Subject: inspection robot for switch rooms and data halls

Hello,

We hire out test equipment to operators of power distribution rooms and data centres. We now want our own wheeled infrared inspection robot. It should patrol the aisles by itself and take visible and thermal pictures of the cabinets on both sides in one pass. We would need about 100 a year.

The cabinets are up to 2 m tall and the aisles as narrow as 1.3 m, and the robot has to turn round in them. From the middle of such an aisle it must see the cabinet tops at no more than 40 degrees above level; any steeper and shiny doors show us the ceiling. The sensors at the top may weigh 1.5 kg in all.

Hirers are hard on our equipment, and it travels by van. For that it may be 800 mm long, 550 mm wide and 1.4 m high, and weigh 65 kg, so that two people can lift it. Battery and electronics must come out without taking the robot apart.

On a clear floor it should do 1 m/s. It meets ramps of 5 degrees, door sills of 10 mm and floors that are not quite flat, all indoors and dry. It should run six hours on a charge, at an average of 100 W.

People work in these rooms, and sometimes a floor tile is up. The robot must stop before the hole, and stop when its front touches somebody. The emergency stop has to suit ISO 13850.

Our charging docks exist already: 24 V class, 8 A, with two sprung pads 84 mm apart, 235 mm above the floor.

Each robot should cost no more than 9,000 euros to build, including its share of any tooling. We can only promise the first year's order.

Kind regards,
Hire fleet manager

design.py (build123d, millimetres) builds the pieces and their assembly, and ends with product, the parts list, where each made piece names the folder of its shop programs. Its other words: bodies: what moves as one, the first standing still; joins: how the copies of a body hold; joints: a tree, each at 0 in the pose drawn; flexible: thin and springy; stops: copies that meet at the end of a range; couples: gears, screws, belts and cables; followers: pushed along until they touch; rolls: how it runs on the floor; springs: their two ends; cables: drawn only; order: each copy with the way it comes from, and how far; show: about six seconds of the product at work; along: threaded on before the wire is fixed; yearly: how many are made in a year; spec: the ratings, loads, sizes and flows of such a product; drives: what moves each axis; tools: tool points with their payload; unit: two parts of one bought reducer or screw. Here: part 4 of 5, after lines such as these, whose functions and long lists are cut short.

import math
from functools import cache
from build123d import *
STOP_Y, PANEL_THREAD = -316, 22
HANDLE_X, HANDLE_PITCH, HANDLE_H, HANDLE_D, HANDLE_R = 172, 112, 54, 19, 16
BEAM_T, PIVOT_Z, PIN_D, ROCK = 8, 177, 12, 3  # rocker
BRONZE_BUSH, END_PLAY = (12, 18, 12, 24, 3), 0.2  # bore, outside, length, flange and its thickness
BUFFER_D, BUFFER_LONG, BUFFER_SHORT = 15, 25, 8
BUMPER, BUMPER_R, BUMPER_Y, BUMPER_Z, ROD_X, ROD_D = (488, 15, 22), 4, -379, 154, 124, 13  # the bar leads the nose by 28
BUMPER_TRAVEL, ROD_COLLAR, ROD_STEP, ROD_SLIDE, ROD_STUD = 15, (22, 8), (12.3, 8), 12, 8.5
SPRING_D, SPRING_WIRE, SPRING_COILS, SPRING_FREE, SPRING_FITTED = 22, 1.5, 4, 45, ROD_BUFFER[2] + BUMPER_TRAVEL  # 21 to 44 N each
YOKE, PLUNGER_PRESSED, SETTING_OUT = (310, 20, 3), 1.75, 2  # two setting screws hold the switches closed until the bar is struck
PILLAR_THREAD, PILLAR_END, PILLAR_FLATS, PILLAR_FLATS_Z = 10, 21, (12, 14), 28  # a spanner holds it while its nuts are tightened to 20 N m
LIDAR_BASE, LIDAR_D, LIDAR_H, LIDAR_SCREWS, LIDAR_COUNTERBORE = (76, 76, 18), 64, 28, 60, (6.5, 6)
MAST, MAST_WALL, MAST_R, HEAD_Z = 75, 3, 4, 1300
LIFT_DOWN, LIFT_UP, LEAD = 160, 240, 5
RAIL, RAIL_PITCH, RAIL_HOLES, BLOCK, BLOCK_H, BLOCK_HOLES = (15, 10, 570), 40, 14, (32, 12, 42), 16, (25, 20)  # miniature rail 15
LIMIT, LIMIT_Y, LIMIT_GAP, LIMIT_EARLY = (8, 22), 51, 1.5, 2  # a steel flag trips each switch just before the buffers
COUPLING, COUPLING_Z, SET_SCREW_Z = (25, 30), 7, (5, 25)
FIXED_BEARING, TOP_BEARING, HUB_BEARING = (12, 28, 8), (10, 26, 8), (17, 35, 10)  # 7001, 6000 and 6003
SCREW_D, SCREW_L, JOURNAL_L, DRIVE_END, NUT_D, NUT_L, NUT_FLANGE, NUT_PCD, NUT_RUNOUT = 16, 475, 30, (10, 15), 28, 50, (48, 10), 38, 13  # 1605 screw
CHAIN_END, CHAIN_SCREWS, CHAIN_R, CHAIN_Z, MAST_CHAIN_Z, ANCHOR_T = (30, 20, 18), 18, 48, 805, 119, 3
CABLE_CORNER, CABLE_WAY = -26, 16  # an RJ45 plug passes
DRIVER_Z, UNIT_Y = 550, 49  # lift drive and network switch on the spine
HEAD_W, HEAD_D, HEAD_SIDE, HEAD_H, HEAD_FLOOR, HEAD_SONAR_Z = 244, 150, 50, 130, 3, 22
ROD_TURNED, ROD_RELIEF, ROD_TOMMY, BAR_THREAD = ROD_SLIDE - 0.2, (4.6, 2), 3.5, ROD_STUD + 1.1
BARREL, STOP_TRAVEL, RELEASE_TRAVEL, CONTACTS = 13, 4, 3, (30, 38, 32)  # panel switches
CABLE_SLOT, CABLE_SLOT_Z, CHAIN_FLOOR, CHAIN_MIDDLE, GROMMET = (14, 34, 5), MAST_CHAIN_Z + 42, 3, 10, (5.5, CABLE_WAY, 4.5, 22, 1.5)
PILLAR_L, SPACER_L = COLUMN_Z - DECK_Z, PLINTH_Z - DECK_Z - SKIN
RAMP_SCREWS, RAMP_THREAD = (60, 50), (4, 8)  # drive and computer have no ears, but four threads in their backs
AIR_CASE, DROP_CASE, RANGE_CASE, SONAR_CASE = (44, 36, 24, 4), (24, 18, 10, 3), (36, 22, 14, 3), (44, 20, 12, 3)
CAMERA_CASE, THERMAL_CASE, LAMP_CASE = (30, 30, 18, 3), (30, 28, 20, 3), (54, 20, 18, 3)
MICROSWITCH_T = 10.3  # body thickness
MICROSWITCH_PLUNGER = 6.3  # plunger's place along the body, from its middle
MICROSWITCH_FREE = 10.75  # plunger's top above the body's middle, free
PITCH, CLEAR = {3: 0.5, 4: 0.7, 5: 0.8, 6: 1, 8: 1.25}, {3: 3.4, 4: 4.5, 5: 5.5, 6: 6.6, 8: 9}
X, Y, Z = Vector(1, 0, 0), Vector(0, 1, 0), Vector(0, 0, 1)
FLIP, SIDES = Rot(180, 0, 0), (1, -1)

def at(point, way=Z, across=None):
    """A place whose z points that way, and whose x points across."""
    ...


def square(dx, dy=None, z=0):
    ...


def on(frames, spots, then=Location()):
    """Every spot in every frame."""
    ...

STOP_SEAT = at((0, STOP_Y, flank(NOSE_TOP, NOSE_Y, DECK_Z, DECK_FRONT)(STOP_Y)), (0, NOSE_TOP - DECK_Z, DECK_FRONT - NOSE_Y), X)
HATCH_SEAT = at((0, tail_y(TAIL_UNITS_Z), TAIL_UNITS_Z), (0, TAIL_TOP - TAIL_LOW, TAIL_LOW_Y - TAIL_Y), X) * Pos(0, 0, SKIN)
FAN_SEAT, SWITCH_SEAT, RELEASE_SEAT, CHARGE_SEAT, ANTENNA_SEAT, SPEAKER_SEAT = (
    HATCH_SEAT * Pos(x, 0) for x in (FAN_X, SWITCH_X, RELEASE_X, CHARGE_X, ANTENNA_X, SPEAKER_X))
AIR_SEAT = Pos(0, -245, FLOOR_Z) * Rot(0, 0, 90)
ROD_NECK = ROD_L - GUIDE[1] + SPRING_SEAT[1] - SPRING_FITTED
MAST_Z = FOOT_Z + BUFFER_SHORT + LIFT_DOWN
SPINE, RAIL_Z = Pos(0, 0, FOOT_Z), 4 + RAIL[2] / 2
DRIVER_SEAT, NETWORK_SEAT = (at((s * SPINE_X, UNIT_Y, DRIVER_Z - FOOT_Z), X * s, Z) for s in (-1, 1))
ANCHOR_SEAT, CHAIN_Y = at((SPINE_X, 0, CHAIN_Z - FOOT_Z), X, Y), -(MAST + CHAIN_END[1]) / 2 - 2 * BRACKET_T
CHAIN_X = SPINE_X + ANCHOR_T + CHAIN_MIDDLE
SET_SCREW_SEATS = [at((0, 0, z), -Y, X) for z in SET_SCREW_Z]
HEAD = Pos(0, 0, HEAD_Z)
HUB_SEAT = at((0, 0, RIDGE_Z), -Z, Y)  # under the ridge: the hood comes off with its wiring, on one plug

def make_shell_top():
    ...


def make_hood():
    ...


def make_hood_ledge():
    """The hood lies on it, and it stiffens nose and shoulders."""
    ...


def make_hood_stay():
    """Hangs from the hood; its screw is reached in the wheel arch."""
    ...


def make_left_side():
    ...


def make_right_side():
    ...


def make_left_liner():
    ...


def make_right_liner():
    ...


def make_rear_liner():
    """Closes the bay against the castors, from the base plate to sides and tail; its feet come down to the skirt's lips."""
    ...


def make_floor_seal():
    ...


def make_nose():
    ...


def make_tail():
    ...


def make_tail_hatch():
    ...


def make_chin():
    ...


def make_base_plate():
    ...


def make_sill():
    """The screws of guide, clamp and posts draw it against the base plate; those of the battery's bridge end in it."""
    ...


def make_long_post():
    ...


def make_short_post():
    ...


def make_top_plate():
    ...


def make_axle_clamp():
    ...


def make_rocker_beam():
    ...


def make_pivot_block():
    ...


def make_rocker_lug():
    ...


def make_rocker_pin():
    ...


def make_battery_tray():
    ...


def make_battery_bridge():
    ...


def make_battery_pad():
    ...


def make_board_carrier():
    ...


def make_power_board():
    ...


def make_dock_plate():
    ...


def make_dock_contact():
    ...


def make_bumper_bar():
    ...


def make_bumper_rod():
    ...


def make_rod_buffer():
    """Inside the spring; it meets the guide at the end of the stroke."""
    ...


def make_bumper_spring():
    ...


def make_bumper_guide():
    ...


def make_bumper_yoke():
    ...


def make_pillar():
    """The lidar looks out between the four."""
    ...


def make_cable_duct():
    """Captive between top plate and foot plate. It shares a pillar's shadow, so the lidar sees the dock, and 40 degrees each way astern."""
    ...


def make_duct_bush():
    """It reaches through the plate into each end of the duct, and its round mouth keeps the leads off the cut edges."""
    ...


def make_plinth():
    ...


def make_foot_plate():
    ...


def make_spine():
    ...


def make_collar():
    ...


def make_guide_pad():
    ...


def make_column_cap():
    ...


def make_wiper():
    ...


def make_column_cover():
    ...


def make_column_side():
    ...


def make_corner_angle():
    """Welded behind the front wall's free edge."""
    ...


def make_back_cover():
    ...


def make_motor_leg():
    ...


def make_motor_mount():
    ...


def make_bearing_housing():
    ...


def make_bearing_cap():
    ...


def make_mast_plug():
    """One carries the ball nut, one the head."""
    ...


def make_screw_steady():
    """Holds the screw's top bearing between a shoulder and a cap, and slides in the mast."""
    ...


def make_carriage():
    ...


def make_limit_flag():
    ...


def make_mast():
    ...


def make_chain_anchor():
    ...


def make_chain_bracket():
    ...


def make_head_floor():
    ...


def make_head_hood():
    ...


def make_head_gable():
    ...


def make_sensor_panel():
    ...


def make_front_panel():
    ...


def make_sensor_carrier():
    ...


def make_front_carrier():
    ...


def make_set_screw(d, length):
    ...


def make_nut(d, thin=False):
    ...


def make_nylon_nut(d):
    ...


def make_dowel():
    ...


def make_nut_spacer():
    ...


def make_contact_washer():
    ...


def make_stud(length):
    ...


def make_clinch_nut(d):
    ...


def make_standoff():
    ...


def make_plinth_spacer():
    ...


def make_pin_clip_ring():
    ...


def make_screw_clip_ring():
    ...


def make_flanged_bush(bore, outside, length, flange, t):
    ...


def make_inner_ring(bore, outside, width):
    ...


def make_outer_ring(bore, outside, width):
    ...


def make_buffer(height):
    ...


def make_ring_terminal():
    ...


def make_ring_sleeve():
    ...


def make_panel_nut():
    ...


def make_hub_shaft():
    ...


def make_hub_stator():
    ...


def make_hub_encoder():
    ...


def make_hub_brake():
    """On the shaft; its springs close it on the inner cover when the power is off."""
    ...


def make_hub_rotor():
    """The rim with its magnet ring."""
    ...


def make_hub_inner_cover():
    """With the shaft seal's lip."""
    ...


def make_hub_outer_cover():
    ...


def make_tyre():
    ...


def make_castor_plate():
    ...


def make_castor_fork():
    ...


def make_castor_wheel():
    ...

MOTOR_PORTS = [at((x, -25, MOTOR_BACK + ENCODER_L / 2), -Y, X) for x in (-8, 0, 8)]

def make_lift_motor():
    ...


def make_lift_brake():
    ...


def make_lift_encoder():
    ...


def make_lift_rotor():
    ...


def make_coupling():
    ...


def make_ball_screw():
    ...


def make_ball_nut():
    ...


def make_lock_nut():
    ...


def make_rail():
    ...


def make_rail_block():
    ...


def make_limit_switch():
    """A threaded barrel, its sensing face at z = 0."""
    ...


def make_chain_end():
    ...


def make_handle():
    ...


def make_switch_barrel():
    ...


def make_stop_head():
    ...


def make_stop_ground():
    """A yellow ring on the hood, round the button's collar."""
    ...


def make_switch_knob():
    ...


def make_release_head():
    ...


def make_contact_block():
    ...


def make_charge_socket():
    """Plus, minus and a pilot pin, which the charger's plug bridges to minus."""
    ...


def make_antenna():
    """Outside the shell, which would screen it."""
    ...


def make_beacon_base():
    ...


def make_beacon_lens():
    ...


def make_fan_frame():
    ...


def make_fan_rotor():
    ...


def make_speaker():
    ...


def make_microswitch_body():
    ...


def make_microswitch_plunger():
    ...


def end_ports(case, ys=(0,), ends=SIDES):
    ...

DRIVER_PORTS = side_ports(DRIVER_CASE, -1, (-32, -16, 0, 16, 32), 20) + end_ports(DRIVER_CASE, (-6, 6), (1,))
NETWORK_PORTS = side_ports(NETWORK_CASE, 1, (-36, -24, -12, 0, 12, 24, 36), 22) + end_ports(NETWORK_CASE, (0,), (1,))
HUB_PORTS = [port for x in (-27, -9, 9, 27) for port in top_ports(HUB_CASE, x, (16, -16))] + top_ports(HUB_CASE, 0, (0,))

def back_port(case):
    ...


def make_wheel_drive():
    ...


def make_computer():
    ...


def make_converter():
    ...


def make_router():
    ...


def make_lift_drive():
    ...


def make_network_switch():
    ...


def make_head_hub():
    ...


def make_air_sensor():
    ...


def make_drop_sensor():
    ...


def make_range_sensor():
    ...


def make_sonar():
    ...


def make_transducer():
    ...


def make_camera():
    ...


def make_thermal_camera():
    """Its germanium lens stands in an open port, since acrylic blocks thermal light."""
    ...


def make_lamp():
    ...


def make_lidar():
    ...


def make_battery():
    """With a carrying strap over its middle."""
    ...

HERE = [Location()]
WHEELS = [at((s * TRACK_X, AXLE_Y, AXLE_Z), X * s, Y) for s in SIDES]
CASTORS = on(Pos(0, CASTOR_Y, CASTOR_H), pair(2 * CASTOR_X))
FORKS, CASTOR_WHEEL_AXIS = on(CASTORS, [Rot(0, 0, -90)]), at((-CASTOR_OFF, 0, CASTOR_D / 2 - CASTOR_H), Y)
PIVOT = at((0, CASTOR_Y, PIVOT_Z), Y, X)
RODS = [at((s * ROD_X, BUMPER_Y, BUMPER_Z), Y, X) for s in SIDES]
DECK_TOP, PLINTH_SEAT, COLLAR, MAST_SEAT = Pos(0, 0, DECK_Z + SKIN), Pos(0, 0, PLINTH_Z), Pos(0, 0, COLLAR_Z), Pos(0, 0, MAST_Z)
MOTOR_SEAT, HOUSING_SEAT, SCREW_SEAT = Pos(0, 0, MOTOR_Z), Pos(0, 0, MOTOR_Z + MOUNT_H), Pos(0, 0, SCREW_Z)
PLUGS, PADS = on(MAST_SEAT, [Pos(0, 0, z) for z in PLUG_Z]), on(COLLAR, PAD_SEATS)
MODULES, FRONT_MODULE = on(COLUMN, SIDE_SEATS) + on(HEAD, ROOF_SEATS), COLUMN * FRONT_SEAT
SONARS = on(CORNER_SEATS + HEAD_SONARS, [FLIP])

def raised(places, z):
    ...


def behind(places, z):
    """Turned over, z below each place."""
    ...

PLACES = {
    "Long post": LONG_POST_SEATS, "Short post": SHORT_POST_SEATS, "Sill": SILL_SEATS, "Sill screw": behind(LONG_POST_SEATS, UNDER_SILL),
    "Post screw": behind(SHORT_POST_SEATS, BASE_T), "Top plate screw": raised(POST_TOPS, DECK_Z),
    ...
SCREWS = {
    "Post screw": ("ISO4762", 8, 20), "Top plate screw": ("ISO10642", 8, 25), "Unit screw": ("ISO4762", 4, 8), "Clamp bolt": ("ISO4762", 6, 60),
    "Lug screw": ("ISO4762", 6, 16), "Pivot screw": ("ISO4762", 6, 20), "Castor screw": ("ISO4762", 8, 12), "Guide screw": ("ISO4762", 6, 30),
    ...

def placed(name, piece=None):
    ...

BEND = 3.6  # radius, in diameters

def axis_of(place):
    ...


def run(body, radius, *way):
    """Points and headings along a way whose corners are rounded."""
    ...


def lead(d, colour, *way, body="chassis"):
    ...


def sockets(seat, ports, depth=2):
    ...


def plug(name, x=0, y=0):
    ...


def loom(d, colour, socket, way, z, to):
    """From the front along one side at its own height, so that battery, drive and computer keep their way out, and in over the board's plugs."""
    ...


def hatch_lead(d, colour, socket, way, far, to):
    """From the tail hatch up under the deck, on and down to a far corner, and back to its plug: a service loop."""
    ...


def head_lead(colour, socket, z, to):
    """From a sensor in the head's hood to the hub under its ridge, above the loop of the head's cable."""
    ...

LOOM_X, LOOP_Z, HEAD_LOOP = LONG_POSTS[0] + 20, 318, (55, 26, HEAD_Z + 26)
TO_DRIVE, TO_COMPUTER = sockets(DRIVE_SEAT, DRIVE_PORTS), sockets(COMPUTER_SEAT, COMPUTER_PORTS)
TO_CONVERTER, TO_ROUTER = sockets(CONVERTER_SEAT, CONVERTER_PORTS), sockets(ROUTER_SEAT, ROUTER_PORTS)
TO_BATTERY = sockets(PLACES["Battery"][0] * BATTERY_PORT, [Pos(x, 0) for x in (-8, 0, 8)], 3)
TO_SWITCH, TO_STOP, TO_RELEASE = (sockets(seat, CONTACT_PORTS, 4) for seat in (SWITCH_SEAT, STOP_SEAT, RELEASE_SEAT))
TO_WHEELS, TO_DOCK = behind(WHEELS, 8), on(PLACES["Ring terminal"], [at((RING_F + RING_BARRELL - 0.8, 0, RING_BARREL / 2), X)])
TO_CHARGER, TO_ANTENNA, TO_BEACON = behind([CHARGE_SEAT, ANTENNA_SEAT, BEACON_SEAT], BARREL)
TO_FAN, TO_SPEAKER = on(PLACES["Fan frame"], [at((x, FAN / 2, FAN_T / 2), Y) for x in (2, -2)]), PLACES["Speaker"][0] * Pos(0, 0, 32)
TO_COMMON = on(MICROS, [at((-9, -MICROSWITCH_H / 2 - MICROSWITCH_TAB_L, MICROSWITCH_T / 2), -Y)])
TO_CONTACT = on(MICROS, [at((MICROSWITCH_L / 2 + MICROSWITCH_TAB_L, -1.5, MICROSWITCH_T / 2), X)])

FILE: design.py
TO_SONARS, TO_DROPS = sockets(SONARS, [back_port(SONAR_CASE)]), sockets(PLACES["Drop sensor"], [back_port(DROP_CASE)])
TO_RANGE, TO_AIR = sockets(PLACES["Range sensor"], [back_port(RANGE_CASE)])[0], sockets(AIR_SEAT, [back_port(AIR_CASE)])[0]
TO_LIDAR = behind(PLINTH_SEAT, LIDAR_BASE[2])[0]
UP_DUCT = on(PLACES["Cable duct"], [Pos(x, y, PILLAR_L / 2) for x, y in ((-5, 3), (4, 2.3), (7.5, -2.6), (2, -2.6))])
TO_DRIVER, TO_NETWORK = sockets(SPINE * DRIVER_SEAT, DRIVER_PORTS), sockets(SPINE * NETWORK_SEAT, NETWORK_PORTS)
TO_MOTOR, TO_LIMITS = sockets(MOTOR_SEAT, MOTOR_PORTS, 4), raised(PLACES["Limit switch"], LIMIT[1])
TO_CAMERAS, TO_LAMPS = sockets(PLACES["Camera"], end_ports(CAMERA_CASE)), sockets(PLACES["Lamp"], end_ports(LAMP_CASE))
TO_THERMALS, TO_HUB = sockets(PLACES["Thermal camera"], end_ports(THERMAL_CASE)), sockets(HEAD * HUB_SEAT, HUB_PORTS)

# The head's cable hangs in a drag chain beside the mast, enters through the slot and rises in a corner of the tube.
# The chain's bow goes half the mast's way, and at the lowest still hangs BOW_SPARE under its moving end.
TRUNK_D, CHAIN_D, BOW_SPARE, SLOT_Z = 5.5, 14, 5, MAST_Z + CABLE_SLOT_Z
CHAIN_FIXED, CHAIN_MOVING = (Pos(x, CHAIN_Y, z - CHAIN_END[0] / 2) for x, z in ((CHAIN_X, CHAIN_Z), (CHAIN_X - 2 * CHAIN_R, MAST_Z + MAST_CHAIN_Z)))
BOW = run("chassis", CHAIN_R, CHAIN_FIXED * FLIP, (Z, CHAIN_MOVING.position.Z - LIFT_DOWN / 2 - BOW_SPARE - CHAIN_R), X, CHAIN_MOVING * FLIP)[:-1]
TRUNK = run("chassis", BEND * TRUNK_D, TO_NETWORK[7], (Z, 640), (CHAIN_X, UNIT_Y, 700), (Z, 770), (Y, -5), (Z, CHAIN_Z + 43), Y, CHAIN_FIXED)[:-1] + BOW
RISER = run("mast", BEND * TRUNK_D, CHAIN_MOVING, (Z, SLOT_Z - 15), (CABLE_CORNER, CABLE_CORNER, SLOT_Z + 15),
            (Z, HEAD_LOOP[2]), (X, HEAD_LOOP[0]), HEAD_LOOP, (X, -HEAD_LOOP[0]), (Y, -HEAD_LOOP[1]), (0, 0, HEAD_LOOP[2]), TO_HUB[8])

CABLES = [
    lead(5, "black", TO_BATTERY[0], (Z, 300), (-68, 40, 300), Y, plug("battery", -3.6)),  # 6 mm2
    lead(5, "red", TO_BATTERY[1], (Z, 300), (-60, 40, 300), Y, plug("battery", 3.6)),
    lead(4, "violet", TO_BATTERY[2], (Z, 255), (Y, 40), X, Y, TO_COMPUTER[5]),  # CAN
    lead(5, "red", TO_SWITCH[0], (Z, 330), X, plug("switch", -5)),
    lead(5, "red", TO_SWITCH[1], (Z, 324), X, plug("switch", 5)),
    lead(4.5, "red", plug("wheels", -3.6), (Z, 285), (Y, 120), X, Y, TO_DRIVE[1]),  # 4 mm2
    lead(4.5, "black", plug("wheels", 3.6), (Z, 291), (Y, 120), X, Y, TO_DRIVE[0]),
    *(lead(7, "black", TO_WHEELS[k], (X, s * 80), (Z, 152), (X, s * (LOOM_X + 2)), (Y, 25), Z, X, TO_DRIVE[3 - k]) for k, s in enumerate(SIDES)),  # three phases, brake and encoder
    lead(5, "yellow", plug("control"), (Z, 245), (-46, 72, 245), TO_DRIVE[4]),  # 8 x 0.34 mm2
    lead(4, "violet", TO_DRIVE[5], TO_COMPUTER[0]),  # CAN
    lead(4, "violet", TO_COMPUTER[1], (Z, 320), (-65, 60, 320), UP_DUCT[0], (Z, 468), (-72, -8, 468), Z, TO_DRIVER[1]),  # CAN
    lead(5.5, "black", plug("lift"), (Z, 306), Y, X, UP_DUCT[1], (Z, 475), Y, TO_DRIVER[0]),  # 2 x 1 mm2
    lead(5, "black", TO_CONVERTER[3], (Z, 307), Y, X, UP_DUCT[2], (Z, 477), X, Y, TO_NETWORK[0]),  # 12 V
    lead(5, "green", TO_COMPUTER[2], (52, 69.5, 312), (X, -65.5), UP_DUCT[3], (Z, 470), (74, 88, 470), (Y, -6), Z, TO_NETWORK[1]),  # Ethernet
    lead(5.5, "black", plug("converter"), (Z, 258), (Y, 205), (X, -150), (-186, 176, 258), TO_CONVERTER[0]),
    lead(5, "black", TO_CONVERTER[2], (Z, 320), (Y, 110), X, Y, TO_COMPUTER[6]),  # 12 V
    lead(4, "black", TO_CONVERTER[1], (Z, 314), (Y, 122), X, Y, TO_ROUTER[0]),
    lead(5, "green", TO_COMPUTER[8], (Z, 285), (175, 172, 285), TO_ROUTER[1]),
    lead(3, "black", TO_ROUTER[2], (Z, 335), X, Y, TO_ANTENNA),  # coaxial
    lead(4, "grey", TO_COMPUTER[3], (Z, 315), Y, X, TO_LIDAR),
    lead(4, "grey", TO_COMPUTER[4], (Z, 236), (Y, 112), X, Y, plug("computer")),  # RS-232
    lead(4, "grey", TO_COMPUTER[7], (Z, 328), (Y, 135), X, Y, TO_SPEAKER),
    hatch_lead(3, "red", TO_DOCK[0], [(Z, 279), (Y, 266), (X, -72)], (-72, 150, 295), plug("dock", 2.5)),
    hatch_lead(3, "black", TO_DOCK[1], [(Z, 279), (Y, 270), (X, -77)], (-77, 150, 295), plug("dock", -2.5)),
    hatch_lead(5.5, "black", TO_CHARGER, [], (-84, 131, 278), plug("charger")),  # plus, minus and pilot
    hatch_lead(3, "yellow", TO_RELEASE[0], [], (44, 162, 296), plug("release", 0, -5)),  # two cores to each contact
    hatch_lead(3, "yellow", TO_RELEASE[1], [], (34, 168, 296), plug("release")),
    loom(4, "yellow", TO_STOP[0], [(Y, -262), (X, -128)], 268, plug("stop", 2.2)),  # one lead to each channel
    loom(4, "yellow", TO_STOP[1], [(X, -135)], 262, plug("stop", -2.2)),
    *(cable for k, (s, hand) in enumerate(zip(SIDES, ("left", "right"))) for cable in (
        loom(2, "yellow", TO_COMMON[k], [(X, s * (LOOM_X + 2))], 246, plug(f"bumper {hand}", s)), loom(2, "yellow", TO_CONTACT[k], [], 250, plug(f"bumper {hand}", -s)),
        loom(4, "grey", TO_DROPS[k], [], 256, plug(f"drop {hand}")), loom(4, "grey", TO_SONARS[k], [(Y, -250)], 274, plug(f"sonar {hand}")))),
    loom(4, "grey", TO_RANGE, [(X, 135), (Y, -280)], 262, plug("range")),
    loom(4, "grey", TO_AIR, [(Y, -196), (X, 148)], 240, plug("air")),
    hatch_lead(4, "grey", TO_DROPS[2], [], (-15, 176, 240), plug("drop rear")),
    lead(4, "grey", TO_BEACON, (Z, 262), X, plug("beacon")),
    hatch_lead(2, "red", TO_FAN[0], [(Y, 270), (X, 130)], (145, 186, 276), plug("fan", 0, -1.25)),
    hatch_lead(2, "black", TO_FAN[1], [(X, 125), (Y, 270)], (140, 190, 276), plug("fan", 0, 1.25)),
    lead(4, "black", TO_MOTOR[0], X, Z, TO_DRIVER[2]),  # windings
    lead(4, "black", TO_MOTOR[1], (Y, -49), X, Z, TO_DRIVER[3]),  # brake
    lead(4, "black", TO_MOTOR[2], (Y, -55), X, Z, TO_DRIVER[4]),  # encoder
    lead(2.5, "grey", TO_LIMITS[0], X, (Y, 24), Z, TO_DRIVER[5]),
    lead(2.5, "grey", TO_LIMITS[1], (Z, 624), TO_DRIVER[6]),
    lead(3.5, "green", TO_CAMERAS[9], (X, 45), (Z, 472), (82, -66, 472), (Z, 600), (Y, -25), Z, TO_NETWORK[2]),
    lead(3.5, "green", TO_CAMERAS[3], (Y, -68), (X, 48), Y, Z, TO_NETWORK[3]),
    lead(3.5, "green", TO_THERMALS[3], (Y, -68), X, (Z, 828), Y, TO_NETWORK[4]),
    lead(3.5, "green", TO_CAMERAS[0], (Z, 550), (78, -12, 550), (Z, 600), (56, 13, 600), TO_NETWORK[5]),
    lead(3.5, "green", TO_THERMALS[1], (Y, 48), (Z, 742), (Y, -15), (Z, 712), (Y, 48), TO_NETWORK[6]),
    lead(3, "black", TO_CAMERAS[1], Y, TO_LAMPS[1]),
    lead(3, "black", TO_CAMERAS[2], Y, TO_LAMPS[2]),
    lead(3, "black", TO_CAMERAS[8], X, TO_LAMPS[8]),
    lead(3, "black", TO_CAMERAS[5], (Z, 1418), TO_LAMPS[5], body="mast"),
    lead(3, "black", TO_CAMERAS[6], (Z, 1418), TO_LAMPS[6], body="mast"),
    *(head_lead("green", socket, 1338, TO_HUB[k]) for socket, k in ((TO_CAMERAS[4], 0), (TO_CAMERAS[7], 1), (TO_THERMALS[4], 6), (TO_THERMALS[7], 7))),
    *(head_lead("grey", socket, 1344, TO_HUB[k]) for socket, k in zip(TO_SONARS[2:], (4, 3, 5, 2))),
    {"d": TRUNK_D, "finish": "green rubber", "through": TRUNK + RISER},
    {"d": CHAIN_D, "finish": "black plastic", "through": BOW + RISER[:1]},
]

if __name__ == "__main__":
    assembly = Compound(children=[
        *placed("Base plate", make_base_plate()),  # Base plate
        *placed("Sill", make_sill()),  # Sill
        *placed("Sill screw"),  # Sill screw
        *placed("Long post", make_long_post()),  # Long post
        *placed("Short post", make_short_post()),  # Short post
        *placed("Top plate", make_top_plate()),  # Top plate
        *placed("Post screw"),  # Post screw
        *placed("Top plate screw"),  # Top plate screw

        *placed("Axle clamp", make_axle_clamp()),  # Axle clamp
        *placed("Clamp dowel", make_dowel()),  # Clamp dowel
        *placed("Clamp bolt"),  # Clamp bolt
        *placed("Clamp nut", make_nylon_nut(6)),  # Clamp nut
        *placed("Hub shaft", make_hub_shaft()),  # Hub shaft
        *placed("Hub stator", make_hub_stator()),  # Hub stator
        *placed("Hub encoder", make_hub_encoder()),  # Hub encoder
        *placed("Hub brake", make_hub_brake()),  # Hub brake
        *placed("Hub rotor", make_hub_rotor()),  # Hub rotor
        *placed("Hub inner cover", make_hub_inner_cover()),  # Hub inner cover
        *placed("Hub outer cover", make_hub_outer_cover()),  # Hub outer cover
        *placed("Hub bearing inner", make_inner_ring(*HUB_BEARING)),  # Hub bearing inner
        *placed("Hub bearing outer", make_outer_ring(*HUB_BEARING)),  # Hub bearing outer
        *placed("Tyre", make_tyre()),  # Tyre

        *placed("Rocker lug", make_rocker_lug()),  # Rocker lug
        *placed("Lug screw"),  # Lug screw
        *placed("Rocker buffer", make_buffer(BUFFER_LONG)),  # Rocker buffer
        *placed("Rocker beam", make_rocker_beam()),  # Rocker beam
        *placed("Pivot block", make_pivot_block()),  # Pivot block
        *placed("Pivot screw"),  # Pivot screw
        *placed("Pivot bush", make_flanged_bush(*BRONZE_BUSH)),  # Pivot bush
        *placed("Rocker pin", make_rocker_pin()),  # Rocker pin
        *placed("Pin circlip", make_pin_clip_ring()),  # Pin circlip
        *placed("Castor plate", make_castor_plate()),  # Castor plate
        *placed("Castor fork", make_castor_fork()),  # Castor fork
        *placed("Castor wheel", make_castor_wheel()),  # Castor wheel
        *placed("Castor screw"),  # Castor screw

        *placed("Bumper guide", make_bumper_guide()),  # Bumper guide
        *placed("Guide screw"),  # Guide screw
        *placed("Bumper switch", make_microswitch_body()),  # Bumper switch
        *placed("Bumper plunger", make_microswitch_plunger()),  # Bumper plunger
        *placed("Switch screw"),  # Switch screw
        *placed("Bumper bar", make_bumper_bar()),  # Bumper bar
        *placed("Bumper rod", make_bumper_rod()),  # Bumper rod
        *placed("Rod buffer", make_rod_buffer()),  # Rod buffer
        *placed("Bumper spring", make_bumper_spring()),  # Bumper spring
        *placed("Bumper yoke", make_bumper_yoke()),  # Bumper yoke
        *placed("Yoke screw"),  # Yoke screw
        *placed("Setting screw", make_set_screw(5, 12)),  # Setting screw
        *placed("Setting nut", make_nut(5)),  # Setting nut

        *placed("Battery tray", make_battery_tray()),  # Battery tray
        *placed("Tray stud", make_stud(10)),  # Tray stud
        *placed("Tray nut", make_nut(3)),  # Tray nut
        *placed("Battery", make_battery()),  # Battery
        *placed("Battery bridge", make_battery_bridge()),  # Battery bridge
        *placed("Battery pad", make_battery_pad()),  # Battery pad
        *placed("Bridge screw"),  # Bridge screw
        *placed("Board carrier", make_board_carrier()),  # Board carrier
        *placed("Carrier clinch nut", make_clinch_nut(4)),  # Carrier clinch nut
        *placed("Carrier screw"),  # Carrier screw
        *placed("Board standoff", make_standoff()),  # Board standoff
        *placed("Power board", make_power_board()),  # Power board
        *placed("Board screw"),  # Board screw
        *placed("Wheel drive", make_wheel_drive()),  # Wheel drive
        *placed("Computer", make_computer()),  # Computer
        *placed("Ramp screw"),  # Ramp screw
        *placed("Converter", make_converter()),  # Converter
        *placed("Router", make_router()),  # Router
        *placed("Air sensor", make_air_sensor()),  # Air sensor
        *placed("Drop sensor", make_drop_sensor()),  # Drop sensor
        *placed("Drop stud", make_stud(10)),  # Drop stud
        *placed("Drop nut", make_nut(3)),  # Drop nut
        *placed("Unit screw"),  # Unit screw

        *placed("Shell top", make_shell_top()),  # Shell top
        *placed("Right side", make_right_side()),  # Right side
        *placed("Left side", make_left_side()),  # Left side
        *placed("Right liner", make_right_liner()),  # Right liner
        *placed("Left liner", make_left_liner()),  # Left liner
        *placed("Rear liner", make_rear_liner()),  # Rear liner
        *placed("Floor seal", make_floor_seal()),  # Floor seal
        *placed("Nose", make_nose()),  # Nose
        *placed("Tail", make_tail()),  # Tail
        *placed("Hood ledge", make_hood_ledge()),  # Hood ledge
        *placed("Hood", make_hood()),  # Hood
        *placed("Hood stay", make_hood_stay()),  # Hood stay
        *placed("Tail hatch", make_tail_hatch()),  # Tail hatch
        *placed("Lid screw"),  # Lid screw
        *placed("Chin", make_chin()),  # Chin
        *placed("Skin clinch nut", make_clinch_nut(4)),  # Skin clinch nut
        *placed("Skin screw"),  # Skin screw
        *placed("Shell stud", make_stud(10)),  # Shell stud
        *placed("Fan stud", make_stud(20)),  # Fan stud
        *placed("Shell nut", make_nut(3)),  # Shell nut
        *placed("Sonar", make_sonar()),  # Sonar
        *placed("Transducer", make_transducer()),  # Transducer
        *placed("Range sensor", make_range_sensor()),  # Range sensor
        *placed("Stop barrel", make_switch_barrel()),  # Stop barrel
        *placed("Stop head", make_stop_head()),  # Stop head
        *placed("Stop ground", make_stop_ground()),  # Stop ground
        *placed("Stop contacts", make_contact_block()),  # Stop contacts
        *placed("Switch barrel", make_switch_barrel()),  # Switch barrel
        *placed("Switch knob", make_switch_knob()),  # Switch knob
        *placed("Switch contacts", make_contact_block()),  # Switch contacts
        *placed("Release barrel", make_switch_barrel()),  # Release barrel
        *placed("Release head", make_release_head()),  # Release head
        *placed("Release contacts", make_contact_block()),  # Release contacts
        *placed("Charge socket", make_charge_socket()),  # Charge socket
        *placed("Antenna", make_antenna()),  # Antenna
        *placed("Beacon base", make_beacon_base()),  # Beacon base
        *placed("Beacon lens", make_beacon_lens()),  # Beacon lens
        *placed("Panel nut", make_panel_nut()),  # Panel nut
        *placed("Fan frame", make_fan_frame()),  # Fan frame
        *placed("Fan rotor", make_fan_rotor()),  # Fan rotor
        *placed("Speaker", make_speaker()),  # Speaker
        *placed("Dock plate", make_dock_plate()),  # Dock plate
        *placed("Dock screw"),  # Dock screw
        *placed("Dock contact", make_dock_contact()),  # Dock contact
        *placed("Contact washer", make_contact_washer()),  # Contact washer
        *placed("Contact nut", make_nut(6)),  # Contact nut
        *placed("Ring terminal", make_ring_terminal()),  # Ring terminal
        *placed("Ring sleeve", make_ring_sleeve()),  # Ring sleeve
        *placed("Handle", make_handle()),  # Handle
        *placed("Handle screw"),  # Handle screw

        *placed("Pillar", make_pillar()),  # Pillar
        *placed("Pillar nut", make_nylon_nut(PILLAR_THREAD)),  # Pillar nut
        *placed("Plinth spacer", make_plinth_spacer()),  # Plinth spacer
        *placed("Plinth", make_plinth()),  # Plinth
        *placed("Plinth screw"),  # Plinth screw
        *placed("Cable duct", make_cable_duct()),  # Cable duct
        *placed("Duct bush", make_duct_bush()),  # Duct bush
        *placed("Lidar clinch nut", make_clinch_nut(3)),  # Lidar clinch nut
        *placed("Lidar", make_lidar()),  # Lidar
        *placed("Lidar screw"),  # Lidar screw

        *placed("Foot plate", make_foot_plate()),  # Foot plate
        *placed("Spine", make_spine()),  # Spine
        *placed("Spine screw"),  # Spine screw
        *placed("Rail", make_rail()),  # Rail
        *placed("Rail screw"),  # Rail screw
        *placed("Rail block", make_rail_block()),  # Rail block
        *placed("Carriage", make_carriage()),  # Carriage
        *placed("Block screw"),  # Block screw
        *placed("Limit switch", make_limit_switch()),  # Limit switch
        *placed("Limit nut", make_nut(8, True)),  # Limit nut
        *placed("Limit flag", make_limit_flag()),  # Limit flag
        *placed("Flag screw"),  # Flag screw
        *placed("Lower buffer", make_buffer(BUFFER_SHORT)),  # Lower buffer
        *placed("Upper buffer", make_buffer(BUFFER_LONG)),  # Upper buffer
        *placed("Lift drive", make_lift_drive()),  # Lift drive
        *placed("Network switch", make_network_switch()),  # Network switch
        *placed("Column unit screw"),  # Column unit screw
        *placed("Chain anchor", make_chain_anchor()),  # Chain anchor
        *placed("Anchor screw"),  # Anchor screw
        *placed("Chain bracket", make_chain_bracket()),  # Chain bracket
        *placed("Bracket screw"),  # Bracket screw
        *placed("Chain end", make_chain_end()),  # Chain end
        *placed("Chain screw"),  # Chain screw
        *placed("Motor leg", make_motor_leg()),  # Motor leg
        *placed("Leg screw"),  # Leg screw
        *placed("Motor mount", make_motor_mount()),  # Motor mount
        *placed("Lift motor", make_lift_motor()),  # Lift motor
        *placed("Lift brake", make_lift_brake()),  # Lift brake
        *placed("Lift encoder", make_lift_encoder()),  # Lift encoder
        *placed("Lift rotor", make_lift_rotor()),  # Lift rotor
        *placed("Motor screw"),  # Motor screw
        *placed("Coupling", make_coupling()),  # Coupling
        *placed("Set screw", make_set_screw(4, 8)),  # Set screw
        *placed("Bearing housing", make_bearing_housing()),  # Bearing housing
        *placed("Fixed bearing inner", make_inner_ring(*FIXED_BEARING)),  # Fixed bearing inner
        *placed("Fixed bearing outer", make_outer_ring(*FIXED_BEARING)),  # Fixed bearing outer
        *placed("Bearing cap", make_bearing_cap()),  # Bearing cap
        *placed("Housing screw"),  # Housing screw
        *placed("Ball screw", make_ball_screw()),  # Ball screw
        *placed("Ball nut", make_ball_nut()),  # Ball nut
        *placed("Nut spacer", make_nut_spacer()),  # Nut spacer
        *placed("Lock nut", make_lock_nut()),  # Lock nut
        *placed("Top bearing inner", make_inner_ring(*TOP_BEARING)),  # Top bearing inner
        *placed("Top bearing outer", make_outer_ring(*TOP_BEARING)),  # Top bearing outer
        *placed("Screw circlip", make_screw_clip_ring()),  # Screw circlip
        *placed("Screw steady", make_screw_steady()),  # Screw steady
        *placed("Steady screw"),  # Steady screw
        *placed("Mast plug", make_mast_plug()),  # Mast plug
        *placed("Ball nut screw"),  # Ball nut screw
        *placed("Mast", make_mast()),  # Mast
        *placed("Plug screw"),  # Plug screw
        *placed("Mast screw"),  # Mast screw

        *placed("Collar", make_collar()),  # Collar
        *placed("Guide pad", make_guide_pad()),  # Guide pad
        *placed("Pad screw"),  # Pad screw
        *placed("Wiper", make_wiper()),  # Wiper
        *placed("Column cap", make_column_cap()),  # Column cap
        *placed("Cap screw"),  # Cap screw
        *placed("Column cover", make_column_cover()),  # Column cover
        *placed("Corner angle", make_corner_angle()),  # Corner angle
        *placed("Column side", make_column_side()),  # Column side
        *placed("Back cover", make_back_cover()),  # Back cover
        *placed("Cover screw"),  # Cover screw
        *placed("Cover clinch nut", make_clinch_nut(3)),  # Cover clinch nut
        *placed("Cover stud", make_stud(10)),  # Cover stud
        *placed("Cover nut", make_nut(3)),  # Cover nut

        *placed("Sensor carrier", make_sensor_carrier()),  # Sensor carrier
        *placed("Sensor panel", make_sensor_panel()),  # Sensor panel
        *placed("Front carrier", make_front_carrier()),  # Front carrier
        *placed("Front panel", make_front_panel()),  # Front panel
        *placed("Camera", make_camera()),  # Camera
        *placed("Thermal camera", make_thermal_camera()),  # Thermal camera
        *placed("Lamp", make_lamp()),  # Lamp
        *placed("Optics screw"),  # Optics screw

        *placed("Head floor", make_head_floor()),  # Head floor
        *placed("Head screw"),  # Head screw
        *placed("Ridge stud", make_stud(10)),  # Ridge stud
        *placed("Grommet", make_flanged_bush(*GROMMET)),  # Grommet
        *placed("Head hub", make_head_hub()),  # Head hub
        *placed("Ridge nut", make_nut(3)),  # Ridge nut
        *placed("Head hood", make_head_hood()),  # Head hood
        *placed("Head gable", make_head_gable()),  # Head gable
        *placed("Hood screw"),  # Hood screw
    ])


def copies(*names):
    """The copies of each piece; ("Piece", 2, 3) picks some by number."""
    return [f"{name}-{k}" for name, *some in ((n,) if isinstance(n, str) else n for n in names) for k in some or range(1, len(PLACES[name]) + 1)]


def span(name, first, last):
    return (name, *range(first, last + 1))


def way_in(way, travel, then):
    """Straight, or from its place outward and then on round corners."""
    return {"path": [list(way * travel), *map(list, then)]} if then else {"from": list(way), "travel": travel}


def put(*names, way=Z, travel=60, then=None):
    return {"put": copies(*names), **way_in(way, travel, then)}


def fit(name, travel=None, sign=1, then=None):
    """Steps that bring copies in along their own z, one step for each direction."""
    ways = {}
    for copy in copies(name):
        piece, _, k = copy.rpartition("-")
        ways.setdefault(tuple(round(v, 6) for v in axis_of(PLACES[piece][int(k) - 1]) * sign), []).append(copy)
    return [{"put": some, **way_in(Vector(way), travel or (SCREWS[piece][2] + 2 if piece in SCREWS else 15), then)} for way, some in ways.items()]


def aside(name, steps, way=Z, travel=100, then=None):
    """A group that is built on the bench, and its way in."""
    return [{"group": name, "steps": steps}, {"put": ["@" + name], **way_in(way, travel, then)}]


def made(material, finish, *names, **more):
    return {name: {"folder": name.lower().replace(" ", "_"), "material": material, "finish": finish, **more} for name in names}


def unit(title, **parts):
    """A bought unit: each part's material, finish, grams and threads."""
    return {name.replace("_", " "): {"bought": title, "material": part[0], "finish": part[1], "grams": part[2], **({"threads": part[3]} if part[3:] else {})}
            for name, part in parts.items()}


def thread(male, d, pitch, places, depth):
    return [{"male": male, "d": d, "pitch": pitch, "from": list(place.position), "to": list((place * Pos(0, 0, -depth)).position)} for place in places]


def hinge(name, base, moves, place, **more):
    return {"name": name, "type": "hinge", "on": base, "moves": moves, "at": list(place.position), "axis": list(axis_of(place)), **more}


def slide(name, base, moves, place, travel, **more):
    return {**hinge(name, base, moves, place, **more), "type": "slide", "range": travel}


def module(k, travel=14, then=None):
    """A sensor panel on its carrier, with cameras and lamp."""
    front, frame = k == 5, (MODULES + [FRONT_MODULE])[k - 1]
    back, pane = ("Front carrier", "Front panel") if front else (("Sensor carrier", k), ("Sensor panel", k))
    optics = [("Camera", k), ("Lamp", k)] + ([] if front else [("Thermal camera", k)])
    steps = [put(back), put(*optics, way=-axis_of(frame), travel=20), *fit(span("Optics screw", 6 * k - 5, min(6 * k, 28))), put(pane, way=axis_of(frame), travel=20)]
    return aside(f"module {k}", steps, -axis_of(frame), travel, then)


def sonar(k, travel, then):
    return put(("Sonar", k), ("Transducer", 2 * k - 1, 2 * k), way=axis_of(SONARS[k - 1]), travel=travel, then=then)


def wheel(k, *names):
    return [(name, 2 * k - 1, 2 * k) if "bearing" in name else (name, k) for name in names]


WHITE, STEEL, SHEET, BAR = "#f1f0ea paint", "mild steel S235", "aluminium 5052-H32", "aluminium 6061-T6"
PROFILE, ANODISED, BLACK, BELOW = "aluminium 6063-T6", "aluminium", "black plastic", [Z * -300]
HUB_FIXED, HUB_TURNING = ("Hub shaft", "Hub stator", "Hub encoder", "Hub brake", "Hub bearing inner"), ("Hub rotor", "Hub inner cover", "Hub outer cover", "Hub bearing outer", "Tyre")
BARREL_THREAD, BUFFER_THREAD = thread(True, PANEL_THREAD, 1, HERE, BARREL), thread(True, 4, 0.7, HERE, 6)
BACK_THREADS = thread(False, RAMP_THREAD[0], PITCH[RAMP_THREAD[0]], on(FLIP, square(*RAMP_SCREWS)), RAMP_THREAD[1])
HANDS, TAIL_OUT, HOOD_OUT = ("left", "right"), axis_of(HATCH_SEAT), axis_of(STOP_SEAT)  # the robot's left is +x
LIFT_OUT, BY_THE_HOOD = 87, [Y * -116, Z * 200]  # the battery clears the bumper's guides, slides forward and rises through the hood's opening
SHELL = ("Shell top-1", "Left side-1", "Right side-1", "Nose-1", "Tail-1", "Hood ledge-1", "Left liner-1", "Right liner-1", "Rear liner-1")
SHELL_SEAMS = ((0, 1), (0, 2), (0, 3), (0, 4), (1, 3), (2, 3), (1, 4), (2, 4), (0, 5), (3, 5), (1, 6), (3, 6), (2, 7), (3, 7), (1, 8), (2, 8), (4, 8))
STUD_HOSTS = {"Shell stud": ["Nose-1"] * 6 + ["Tail hatch-1"] * 4 + ["Hood-1"] * 4, "Fan stud": ["Tail hatch-1"] * 4, "Drop stud": ["Chin-1"] * 4 + ["Tail hatch-1"] * 2,
              "Cover stud": ["Column cover-1"] * 4 + ["Column side-1"] * 4 + ["Column cover-1"] * 4 + ["Head hood-1"] * 12 + ["Head gable-1"] * 2 + ["Head gable-2"] * 2,
              "Skin clinch nut": ["Left side-1"] * 2 + ["Right side-1"] * 2 + ["Chin-1"] * 3 + ["Tail-1"] * 8 + ["Hood stay-1", "Hood stay-2"],
              "Cover clinch nut": ["Column cover-1", "Column side-1"] * 2 + ["Head hood-1"] * 4 + ["Corner angle-1"] * 3, "Tray stud": ["Battery tray-1"] * 4,
              "Ridge stud": ["Head hood-1"] * 2, "Grommet": ["Head floor-1"], "Board standoff": ["Board carrier-1"] * 6, "Clamp dowel": ["Base plate-1"] * 4,
              "Pivot bush": ["Pivot block-1"] * 2, "Rod buffer": ["Bumper rod-1", "Bumper rod-2"], "Lidar clinch nut": ["Plinth-1"] * 4,
              "Carrier clinch nut": ["Board carrier-1"] * 4}

product = {
    "name": "Wheeled infrared inspection robot",
    "yearly": 100,
    "pieces": {
        **made(SHEET, WHITE, "Shell top", "Left side", "Right side", "Nose", "Tail", "Chin", "Plinth", "Column cover", "Column side", "Back cover", "Column cap",
               "Head floor", "Head hood", "Head gable", "Hood", "Hood ledge", "Tail hatch", "Corner angle", "Left liner", "Right liner", "Rear liner"),
        **made(SHEET, ANODISED, "Chain anchor", "Hood stay", "Board carrier"),
        **made(SHEET, "black paint", "Sensor carrier", "Front carrier"),
        **made(STEEL, "dark grey paint", "Base plate", "Rocker beam"),
        **made(STEEL, "zinc steel", "Bumper yoke", "Motor leg", "Bearing cap", "Chain bracket"),
        **made("galvanised steel DX51D", "zinc steel", "Battery tray", "Battery bridge", "Limit flag"),
        **made(BAR, ANODISED, "Top plate", "Foot plate", "Collar", "Axle clamp", "Pivot block", "Rocker lug", "Bumper guide", "Carriage", "Motor mount",
               "Bearing housing", "Mast plug", "Sill"),
        **made(PROFILE, ANODISED, "Long post", "Short post", "Spine"),
        **made(PROFILE, WHITE, "Mast", "Cable duct"),
        **made(PROFILE, WHITE, "Bumper bar", threads=thread(False, 6, 1, [at((s * ROD_X, BUMPER[1] / 2, 0), Y) for s in SIDES], BAR_THREAD)),
        **made("stainless steel 303", "stainless steel", "Rocker pin"),

        **made("free-cutting steel 11SMnPb30", "nickel", "Bumper rod", threads=thread(True, 6, 1, [Pos(0, 0, -2)], ROD_STUD - 2)),
        **made("stainless steel 304", "stainless steel", "Pillar"),
        **made("spring steel", "steel", "Bumper spring"),
        **made("brass C360", "nickel", "Dock contact"),
        **made("acetal (POM)", BLACK, "Dock plate"),
        **made("acetal (POM)", "white plastic", "Guide pad", "Screw steady"),
        **made("acrylic", "#3a3b3a plastic", "Sensor panel", "Front panel"),
        **made("PA12", BLACK, "Duct bush"),
        **made("TPU", "black rubber", "Rod buffer"),
        **made("felt", "light grey", "Wiper"),
        **made("foam", "black", "Battery pad"),
        **made("FR4", "green", "Power board"),
        **{name: {"bought": f"{standard} M{d}x{length}"} for name, (standard, d, length) in SCREWS.items()},
        "Cap screw": {"bought": "ISO10642 M3x10", "finish": WHITE},
        "Set screw": {"bought": "ISO4026 M4x8"},
        "Setting screw": {"bought": "ISO4026 M5x12"},
        "Setting nut": {"bought": "ISO4032 M5"},
        "Limit nut": {"bought": "ISO4035 M8x1"},
        "Clamp nut": {"bought": "ISO7040 M6"},
        "Clamp dowel": {"bought": "ISO2338 6x24"},
        "Shell nut": {"bought": "ISO4032 M3"},
        "Cover nut": {"bought": "ISO4032 M3"},
        "Contact nut": {"bought": "ISO4032 M6"},
        "Pillar nut": {"bought": "ISO7040 M10"},
        "Shell stud": {"bought": "STUD M3x10", "finish": WHITE},
        "Cover stud": {"bought": "STUD M3x10", "finish": WHITE},
        "Ridge stud": {"bought": "STUD M3x10", "finish": WHITE},
        "Ridge nut": {"bought": "ISO4032 M3"},
        "Fan stud": {"bought": "STUD M3x20", "finish": WHITE},
        "Drop stud": {"bought": "STUD M3x10", "finish": WHITE},
        "Drop nut": {"bought": "ISO4032 M3"},
        "Tray stud": {"bought": "STUD M3x10"},
        "Tray nut": {"bought": "ISO4032 M3"},
        "Lidar clinch nut": {"bought": "CLINCH M3"},
        "Skin clinch nut": {"bought": "CLINCH M4"},
        "Cover clinch nut": {"bought": "CLINCH M3"},
        "Carrier clinch nut": {"bought": "CLINCH M4"},
        "Board standoff": {"bought": "STANDOFF M3x12"},
        "Top bearing inner": {"bought": "BEARING 6000"},
        "Top bearing outer": {"bought": "BEARING 6000"},
        **unit("angular contact ball bearing 7001, 12 x 28 x 8", Fixed_bearing_inner=("bearing steel", "ground steel", 7), Fixed_bearing_outer=("bearing steel", "ground steel", 16)),
        **unit("bearing lock nut M12 x 1", Lock_nut=("steel", "blackened steel", 14, thread(False, 12, 1, [FLIP], 8))),
        "Pin circlip": {"bought": "shaft circlip DIN 471 12 x 1, groove 11.5 x 1.1", "material": "spring steel", "finish": "blackened steel", "grams": 0.5, "flexible": True},
        "Screw circlip": {"bought": "shaft circlip DIN 471 10 x 1, groove 9.6 x 1.1", "material": "spring steel", "finish": "blackened steel", "grams": 0.4, "flexible": True},
        **unit("flanged sintered bush 12 x 18 x 12, flange 24 x 3", Pivot_bush=("sintered bronze", "bronze", 15)),
        **unit("large or penny washer ISO7093 M6, 18 x 1.6, zinc steel", Contact_washer=("mild steel", "zinc steel", 2.79)),
        **unit("self-adhesive EPDM foam tape 9 x 3, cut to length", Floor_seal=("foam", "black", 3)),
        **unit("ground distance ring 12 x 17 x 5", Nut_spacer=("steel", "ground steel", 4.5)),
        **unit("rubber stop buffer 15 x 25, stud M4 cut to 6", Rocker_buffer=("rubber", "black rubber", 8, BUFFER_THREAD)),
        **unit("rubber stop buffer 15 x 25, 70 Shore A, M4 stud cut to 6", Upper_buffer=("rubber", "black rubber", 8, BUFFER_THREAD)),
        **unit("rubber stop buffer 15 x 8, 70 Shore A, M4 stud cut to 6", Lower_buffer=("rubber", "black rubber", 4, BUFFER_THREAD)),
        **unit("slit grommet with strain relief, for a cable of 5.5 and a hole of 16", Grommet=("rubber", "black rubber", 1.3)),
        **unit("hexagon spacer M4 x 60, male and female", Plinth_spacer=("steel", "zinc steel", 26, thread(True, 4, 0.7, HERE, 10) + thread(False, 4, 0.7, [Pos(0, 0, SPACER_L)], 10))),
        **unit("panel nut M22 x 1", Panel_nut=("pa6", "grey plastic", 2, thread(False, PANEL_THREAD, 1, [FLIP], 6))),
        **unit("bow handle 112 x 54, M8", Handle=("aluminium", "black paint", 135, thread(False, 8, 1.25, [Pos(0, s * HANDLE_PITCH / 2) * FLIP for s in SIDES], 18))),
        **unit("hub servo motor wheel 200 x 50, gearless, 24 V 200 W, 5 N m, 1024-line encoder, 24 V spring brake 8 N m", Hub_brake=("steel", "#3c3e3b paint", 520),
               Hub_shaft=("steel", "steel", 140), Hub_stator=("laminated steel and copper", "copper", 1050), Hub_encoder=("FR4", "green", 20),
               Hub_rotor=("steel and magnets", "steel", 590), Hub_inner_cover=("aluminium", "#3c3e3b paint", 160), Hub_outer_cover=("aluminium", "#3c3e3b paint", 190),
               Hub_bearing_inner=("bearing steel", "ground steel", 13), Hub_bearing_outer=("bearing steel", "ground steel", 26), Tyre=("rubber", "#4a4744 rubber", 980)),
        **unit("swivel castor, top plate 100 x 85, 125 x 37 rubber, 100 kg", Castor_plate=("zinc steel", "zinc steel", 304),
               Castor_fork=("zinc steel", "#2c2c2a paint", 430), Castor_wheel=("rubber", "#585855 rubber", 376)),
        **unit("closed-loop stepper motor NEMA 23, 1.2 N m, 2.8 A, with 24 V spring brake 1 N m and 1000-line encoder", Lift_motor=("laminated steel", "black paint", 540),
               Lift_brake=("steel", "zinc steel", 380), Lift_encoder=("pa6", BLACK, 45), Lift_rotor=("steel", "ground steel", 260)),
        **unit("jaw coupling 25 x 30, bores 8 and 10", Coupling=("aluminium", ANODISED, 32, [
            t for seat, d in zip(SET_SCREW_SEATS, (8, DRIVE_END[0])) for t in thread(False, 4, 0.7, [seat * Pos(0, 0, COUPLING[0] / 2)], (COUPLING[0] - d) / 2)])),
        **unit("ball screw and nut 16 x 5, thread 475 long, 13.5 kN",
               Ball_screw=("bearing steel", "bright steel", 720, thread(True, 12, 1, [Pos(0, 0, -2 * FIXED_BEARING[2])], 14)),
               Ball_nut=("bearing steel", "grey steel", 220)),
        **unit("profile rail and carriages, miniature 15, 570 long, 4.61 kN", Rail=("bearing steel", "ground steel", 604),
               Rail_block=("bearing steel", "ground steel", 59, thread(False, 3, 0.5, square(*BLOCK_HOLES, BLOCK_H), 4))),
        **unit("inductive limit switch M8 x 1, 22 long, 24 V, normally closed, 3 mm", Limit_switch=("stainless steel", "stainless steel", 6, thread(True, LIMIT[0], 1, [FLIP], LIMIT[1]))),
        **unit("crimp ring terminal M6, red, 0.5-1.5 mm2", Ring_terminal=("copper, tinned", "tin", 0.86), Ring_sleeve=("pvc", "red plastic", 0.08)),
        **unit("panel antenna 2.4 and 5 GHz, 40 x 12, M22", Antenna=("abs", "white plastic", 25, BARREL_THREAD)),
        **unit("end bracket of drag chain 10 x 15, radius 48, with strain relief", Chain_end=("pa6", BLACK, 5)),
        **unit("snap-action microswitch V3, plunger, 5 A 250 V, tabs 4.8", Bumper_switch=("pbt", BLACK, 6), Bumper_plunger=("pbt", "red plastic", 0.1)),
        **unit("emergency stop button 22 mm, low 30 mm head, twist release, 2 NC", Stop_barrel=("pa6", "#8f1d16 plastic", 9, BARREL_THREAD),
               Stop_head=("pa6", "#b02a20 plastic", 8), Stop_contacts=("pa6", "grey plastic", 28)),
        **unit("self-adhesive yellow ring for emergency stop button, 28 x 60 x 0.5", Stop_ground=("pvc", "#f2c200 plastic", 1.5)),
        **unit("rotary main switch 22 mm, 32 A DC", Switch_barrel=("pa6", BLACK, 9, BARREL_THREAD), Switch_knob=("pa6", BLACK, 7), Switch_contacts=("pa6", "grey plastic", 45)),
        **unit("momentary push button 22 mm, flush, 1 NO and 1 NC, 6 A", Release_barrel=("pa6", BLACK, 9, BARREL_THREAD), Release_head=("pa6", "yellow plastic", 2),
               Release_contacts=("pa6", "grey plastic", 28)),
        **unit("charging socket 22 mm, 3 pins: plus, minus and pilot, 15 A", Charge_socket=("zinc alloy", "nickel", 30, BARREL_THREAD)),
        **unit("LED beacon 70 mm, blue, 24 V 2 W", Beacon_base=("pc", "#14162e plastic", 60, BARREL_THREAD), Beacon_lens=("pc", "#14148c plastic", 35)),
        **unit("axial fan 60 x 60 x 15, 24 V 1.6 W, 28 m3/h", Fan_frame=("pbt", BLACK, 24), Fan_rotor=("pbt", "dark grey plastic", 17)),
        **unit("loudspeaker 52 x 52 x 32, 8 ohm 5 W", Speaker=("steel", "black paint", 105)),
        **unit("LiFePO4 battery pack 25.6 V 30 Ah, with 40 A fuse, protection board, thermistor, charge gauge on CAN and carrying strap",
               Battery=("abs", "#22303f plastic", 6800)),
        **unit("dual hub servo drive 24 V, 2 x 15 A, with brake outputs, two torque-off inputs, inputs for forward, full speed and brake release, CAN",
               Wheel_drive=("aluminium", "black paint", 460, BACK_THREADS)),
        **unit("fanless industrial computer 12 V 25 W, with inertial sensor, RS-232 and CAN", Computer=("aluminium", "dark grey paint", 1100, BACK_THREADS)),
        **unit("DC converter 24 V to 12 V, 10 A, fused", Converter=("aluminium", ANODISED, 270)),
        **unit("wireless router 12 V 4 W", Router=("abs", BLACK, 160)),
        **unit("air sensor for heat, humidity, SF6 and noise, 5 V 0.3 W", Air_sensor=("abs", "white plastic", 35)),
        **unit("time-of-flight drop sensor, 8 x 8 zones over 60 degrees, 60 Hz, 5 V 0.3 W", Drop_sensor=("abs", BLACK, 8)),
        **unit("time-of-flight range sensor 5 V 0.4 W", Range_sensor=("pc", "#1c1c1e plastic", 12)),
        **unit("ultrasonic range sensor, two transducers, 5 V 0.1 W", Sonar=("abs", "#2a2a2a plastic", 12), Transducer=("aluminium", "#c8c8c4 paint", 1)),
        **unit("360 degree lidar, 30 m, 5 V 2 W, USB", Lidar=("pc", BLACK, 190)),
        **unit("closed-loop stepper drive 24 V 4 A, with brake output and limit inputs, CAN", Lift_drive=("aluminium", "black paint", 190)),
        **unit("network switch, 7 powered ports, 12 V 3 W", Network_switch=("steel", "dark grey paint", 170)),
        **unit("camera and sensor hub, powered by its network cable, 12 V 2 W", Head_hub=("aluminium", "dark grey paint", 90)),
        **unit("network camera module 4 MP with lamp output, 12 V 1.5 W", Camera=("aluminium", "#101012 plastic", 35)),
        **unit("thermal camera 256 x 192 with germanium lens, 12 V 1 W", Thermal_camera=("aluminium", "#77787a paint", 45)),
        **unit("LED fill lamp 12 V 2 W", Lamp=("pc", "#ffffff plastic", 22)),
    },
    "bodies": {
        "chassis": copies("Base plate"),
        **{f"{hand} wheel": copies(*wheel(k, *HUB_TURNING)) for k, hand in enumerate(HANDS, 1)},
        "rocker": copies("Rocker beam", "Pivot block", "Pivot screw", "Pivot bush", "Castor plate", "Castor screw"),
        **{f"{hand} fork": copies(("Castor fork", k)) for k, hand in enumerate(HANDS, 1)},
        **{f"{hand} castor": copies(("Castor wheel", k)) for k, hand in enumerate(HANDS, 1)},
        "bumper": copies("Bumper bar", "Bumper rod", "Rod buffer", "Bumper yoke", "Yoke screw", "Setting screw", "Setting nut"),
        **{f"{hand} plunger": copies(("Bumper plunger", k)) for k, hand in enumerate(HANDS, 1)},
        "screw": copies("Lift rotor", "Coupling", "Set screw", "Ball screw", "Nut spacer", "Lock nut", "Fixed bearing inner", "Top bearing inner", "Screw circlip"),
        "mast": copies("Mast", "Carriage", "Rail block", "Block screw", "Mast screw", "Mast plug", "Plug screw", "Ball nut", "Ball nut screw", "Limit flag", "Flag screw", ("Chain end", 2),
                       ("Chain screw", 3, 4), "Chain bracket", "Bracket screw", "Head floor", "Head screw", "Ridge stud", "Ridge nut", "Grommet", "Head hub", "Head hood", "Head gable", "Hood screw",
                       span("Cover clinch nut", 5, 8), span("Cover stud", 13, 28), span("Cover nut", 13, 28), span("Sonar", 3, 6), span("Transducer", 5, 12),
                       *((name, 3, 4) for name in ("Sensor carrier", "Sensor panel", "Camera", "Thermal camera", "Lamp")), span("Optics screw", 13, 24)),
        "stop button": copies("Stop head"),
        "main switch": copies("Switch knob"),
        "brake release": copies("Release head"),
        "fan": copies("Fan rotor"),
    },
    "joins": [
        *([SHELL[a], SHELL[b], "weld"] for a, b in SHELL_SEAMS),  # TIG
        ["Column cover-1", "Corner angle-1", "weld"],
        *(["Head hood-1", gable, "weld"] for gable in copies("Head gable")),
        *([copy, host, "press"] for name, hosts in STUD_HOSTS.items() for copy, host in zip(copies(name), hosts)),
        *([pane, back, "glue"] for pane, back in zip(copies("Sensor panel", "Front panel"), copies("Sensor carrier", "Front carrier"))),
        *([pad, "Battery bridge-1", "glue"] for pad in copies("Battery pad")),
        ["Wiper-1", "Column cap-1", "glue"],
        ["Stop ground-1", "Hood-1", "glue"],
        ["Floor seal-1", "Base plate-1", "glue"],
        *([bush, host, "glue"] for bush, host in zip(copies("Duct bush"), copies("Top plate", "Foot plate"))),
    ],
    "joints": [
        *(hinge(f"{hand} wheel", "chassis", f"{hand} wheel", at(place.position, X)) for hand, place in zip(HANDS, WHEELS)),
        slide("lift", "chassis", "mast", PLUGS[0], [-LIFT_DOWN, LIFT_UP]),
        hinge("screw", "chassis", "screw", SCREW_SEAT),
        hinge("rocker", "chassis", "rocker", PIVOT, range=[-ROCK, ROCK], holds_by="load"),
        *(hinge(f"{hand} swivel", "rocker", f"{hand} fork", place) for hand, place in zip(HANDS, CASTORS)),
        *(hinge(f"{hand} castor", f"{hand} fork", f"{hand} castor", place * CASTOR_WHEEL_AXIS) for hand, place in zip(HANDS, FORKS)),
        slide("bumper", "chassis", "bumper", RODS[0], [0, BUMPER_TRAVEL]),  # struck at one end it also skews, by up to 4.2 degrees
        *(slide(f"{hand} plunger", "chassis", f"{hand} plunger", place * at((MICROSWITCH_PLUNGER, MICROSWITCH_FREE, MICROSWITCH_T / 2), Y), [0, PLUNGER_PRESSED])
          for hand, place in zip(HANDS, PLACES["Bumper plunger"])),
        slide("stop button", "chassis", "stop button", STOP_SEAT * FLIP, [0, STOP_TRAVEL], holds_by=["Stop head-1", "Stop barrel-1"]),  # a twist frees it
        hinge("main switch", "chassis", "main switch", SWITCH_SEAT, range=[0, 90], holds_by=["Switch knob-1", "Switch barrel-1"]),
        slide("brake release", "chassis", "brake release", RELEASE_SEAT * FLIP, [0, RELEASE_TRAVEL]),  # hold to run: its own spring brings it back
        hinge("fan", "chassis", "fan", FAN_SEAT),
    ],
    "stops": [
        {"joint": "lift", "at": -LIFT_DOWN, "between": ["Carriage-1", "Lower buffer-1"]},
        {"joint": "lift", "at": LIFT_UP, "between": ["Carriage-1", "Upper buffer-1"]},
        {"joint": "rocker", "at": -ROCK, "between": ["Rocker beam-1", "Rocker buffer-1"]},
        {"joint": "rocker", "at": ROCK, "between": ["Rocker beam-1", "Rocker buffer-2"]},
        {"joint": "bumper", "at": 0, "between": ["Bumper yoke-1", "Bumper guide-1"]},
        {"joint": "bumper", "at": BUMPER_TRAVEL, "between": ["Rod buffer-1", "Bumper guide-1"]},
    ],
    "couples": [{"follows": "screw", "drive": "lift", "ratio": -360 / LEAD, "between": ["Ball screw-1", "Ball nut-1"], "unit": True}],
    "followers": [{"joint": f"{hand} plunger", "between": [f"Bumper plunger-{k}", f"Setting screw-{k}"], "toward": 1} for k, hand in enumerate(HANDS, 1)],
    "springs": [{"copy": f"Bumper spring-{k}", "from": ["bumper", list((rod * Pos(0, 0, ROD_NECK)).position)],
                 "to": ["chassis", list((rod * Pos(0, 0, ROD_NECK + SPRING_FITTED)).position)]} for k, rod in enumerate(RODS, 1)],
    # 95 rpm gives 1 m/s; the wheels' brakes stop it from there in 0.2 m, or 0.25 m from the moment a sensor sees a drop. They hold three times what a ramp of 5 degrees asks.
    # The drive is barred until the mast is down. It then creeps at 0.15 m/s unless the board holds its full-speed input on: only going forward,
    # never down a ramp, and while lidar, sonars, range and drop
    # sensors all see 0.6 m clear. From a creep the bumper stops it in 7 of its 15 mm, even down a ramp of 5 degrees. Springs and buffers alone take a blow at 0.4 m/s in 19 mm, 8 short of the nose's sensor.
    # 600 rpm of the lift motor gives 50 mm/s, and its drive limits the thrust.
    "drives": [
        *({"joint": f"{hand} wheel", "by": [f"Hub stator-{k}", f"Hub rotor-{k}"], "rated": 5, "peak": 12, "speed": 570, "brake": True} for k, hand in enumerate(HANDS, 1)),
        {"joint": "lift", "by": ["Lift motor-1", "Lift rotor-1"], "rated": 200, "peak": 400, "speed": 50, "brake": True},
    ],
    "tools": [{"on": "Head floor-1", "at": [0, 0, HEAD_Z + HEAD_H / 2], "payload_kg": 1.5}],
    "rolls": {"along": [0, -1, 0], "wheels": [[f"{hand} {kind}", f"{piece}-{k}"] for kind, piece in (("wheel", "Tyre"), ("castor", "Castor wheel")) for k, hand in enumerate(HANDS, 1)]},
    # Rails:
    #   25.6 V, 30 A: battery to the power board and its main fuse; the pack reports charge, current and temperature to the computer over CAN
    #   25.6 V ahead of the main switch: dock contacts and charging socket feed it through an ideal diode each, 8 A, so it charges while switched off
    #   24 V behind the main switch: converter, 7.5 A; relays' coils, brake release, fan and beacon, 3 A
    #   24 V behind two stop relays in series: wheel drive, 20 A, to both hub motors, their brakes and encoders; lift drive, 5 A, to motor, brake, encoder and limit switches
    #   12 V, 10 A, from the converter: computer, router with its antenna, and network switch; the switch powers the column's cameras and, through the drag chain,
    #     the head's hub, which serves the head's cameras and sonars; each camera works its lamp; the computer serves lidar and loudspeaker
    #   5 V, 1 A, made on the board: its controller, which talks RS-232 to the computer; corner sonars, range, drop and air sensors
    #   Stop, 24 V: each contact of the button feeds one relay's coil and one torque-off input of the wheel drive; either cuts all drives, and all three brakes close.
    #     The board precharges the drives through 22 ohms, and reads both relays' outputs, so a welded contact bars the next start
    #   Charging lead, 5 V: its plug ties the socket's pilot pin to minus, which holds the first relay open, whether the charger is live or dead
    #   Bumper, 24 V: both switches in series feed the wheel drive's forward input; open, it brakes at once and can only reverse
    #   Brake release, 24 V: while the button on the tail is held, it opens the first relay's coil and feeds the wheels' brakes, from battery or charger,
    #     through the main switch and the stop button; letting go, stopping or switching off closes them
    "cables": CABLES,
    "order": [
        put("Base plate"),
        *fit("Clamp dowel", 30), put("Floor seal"), put("Converter", "Router", "Air sensor"), *fit("Unit screw"),
        # Drive, computer and board are fitted and plugged up in the open. Their screws stay in reach from below: for a change,
        # the board leaves by the tail, and the other two by the battery's way
        *fit("Wheel drive"), *fit("Computer"), *fit("Ramp screw"),
        *aside("tray", [put("Battery tray"), *fit("Tray stud", sign=-1)]), *fit("Tray nut"),
        put("Long post", "Short post"), *fit("Post screw"), put("Sill", way=-Z), *fit("Sill screw"),
        put("Rocker buffer", way=-Z),
        # The pin lines both lugs up before their screws go in
        *aside("rocker", [put("Pivot block"), *fit("Pivot bush"), put("Rocker beam", way=-Z), *fit("Pivot screw"),
                          *(put(("Castor plate", k), ("Castor fork", k), ("Castor wheel", k), way=-Z) for k in (1, 2)), *fit("Castor screw"),
                          put("Rocker pin", way=Y, travel=100), put(("Rocker lug", 1), way=Y), put(("Rocker lug", 2), way=-Y), *fit("Pin circlip", 10)], -Z),
        *fit("Lug screw"),
        *aside("board", [put("Board carrier"), *fit("Board standoff", 20, -1), *fit("Carrier clinch nut"), put("Power board"), *fit("Board screw")]), *fit("Carrier screw"),
        put(("Axle clamp", 1, 2)), *(put(*wheel(k, *HUB_FIXED, *HUB_TURNING)) for k in (1, 2)), put(("Axle clamp", 3, 4)), *fit("Clamp bolt"), *fit("Clamp nut", 20),
        *(step for k, s in enumerate(SIDES, 1) for step in aside(f"guide {k}", [
            put(("Bumper guide", k)), put(("Bumper switch", k), ("Bumper plunger", k), way=X * s, travel=15), *fit(("Switch screw", 2 * k - 1, 2 * k))])),
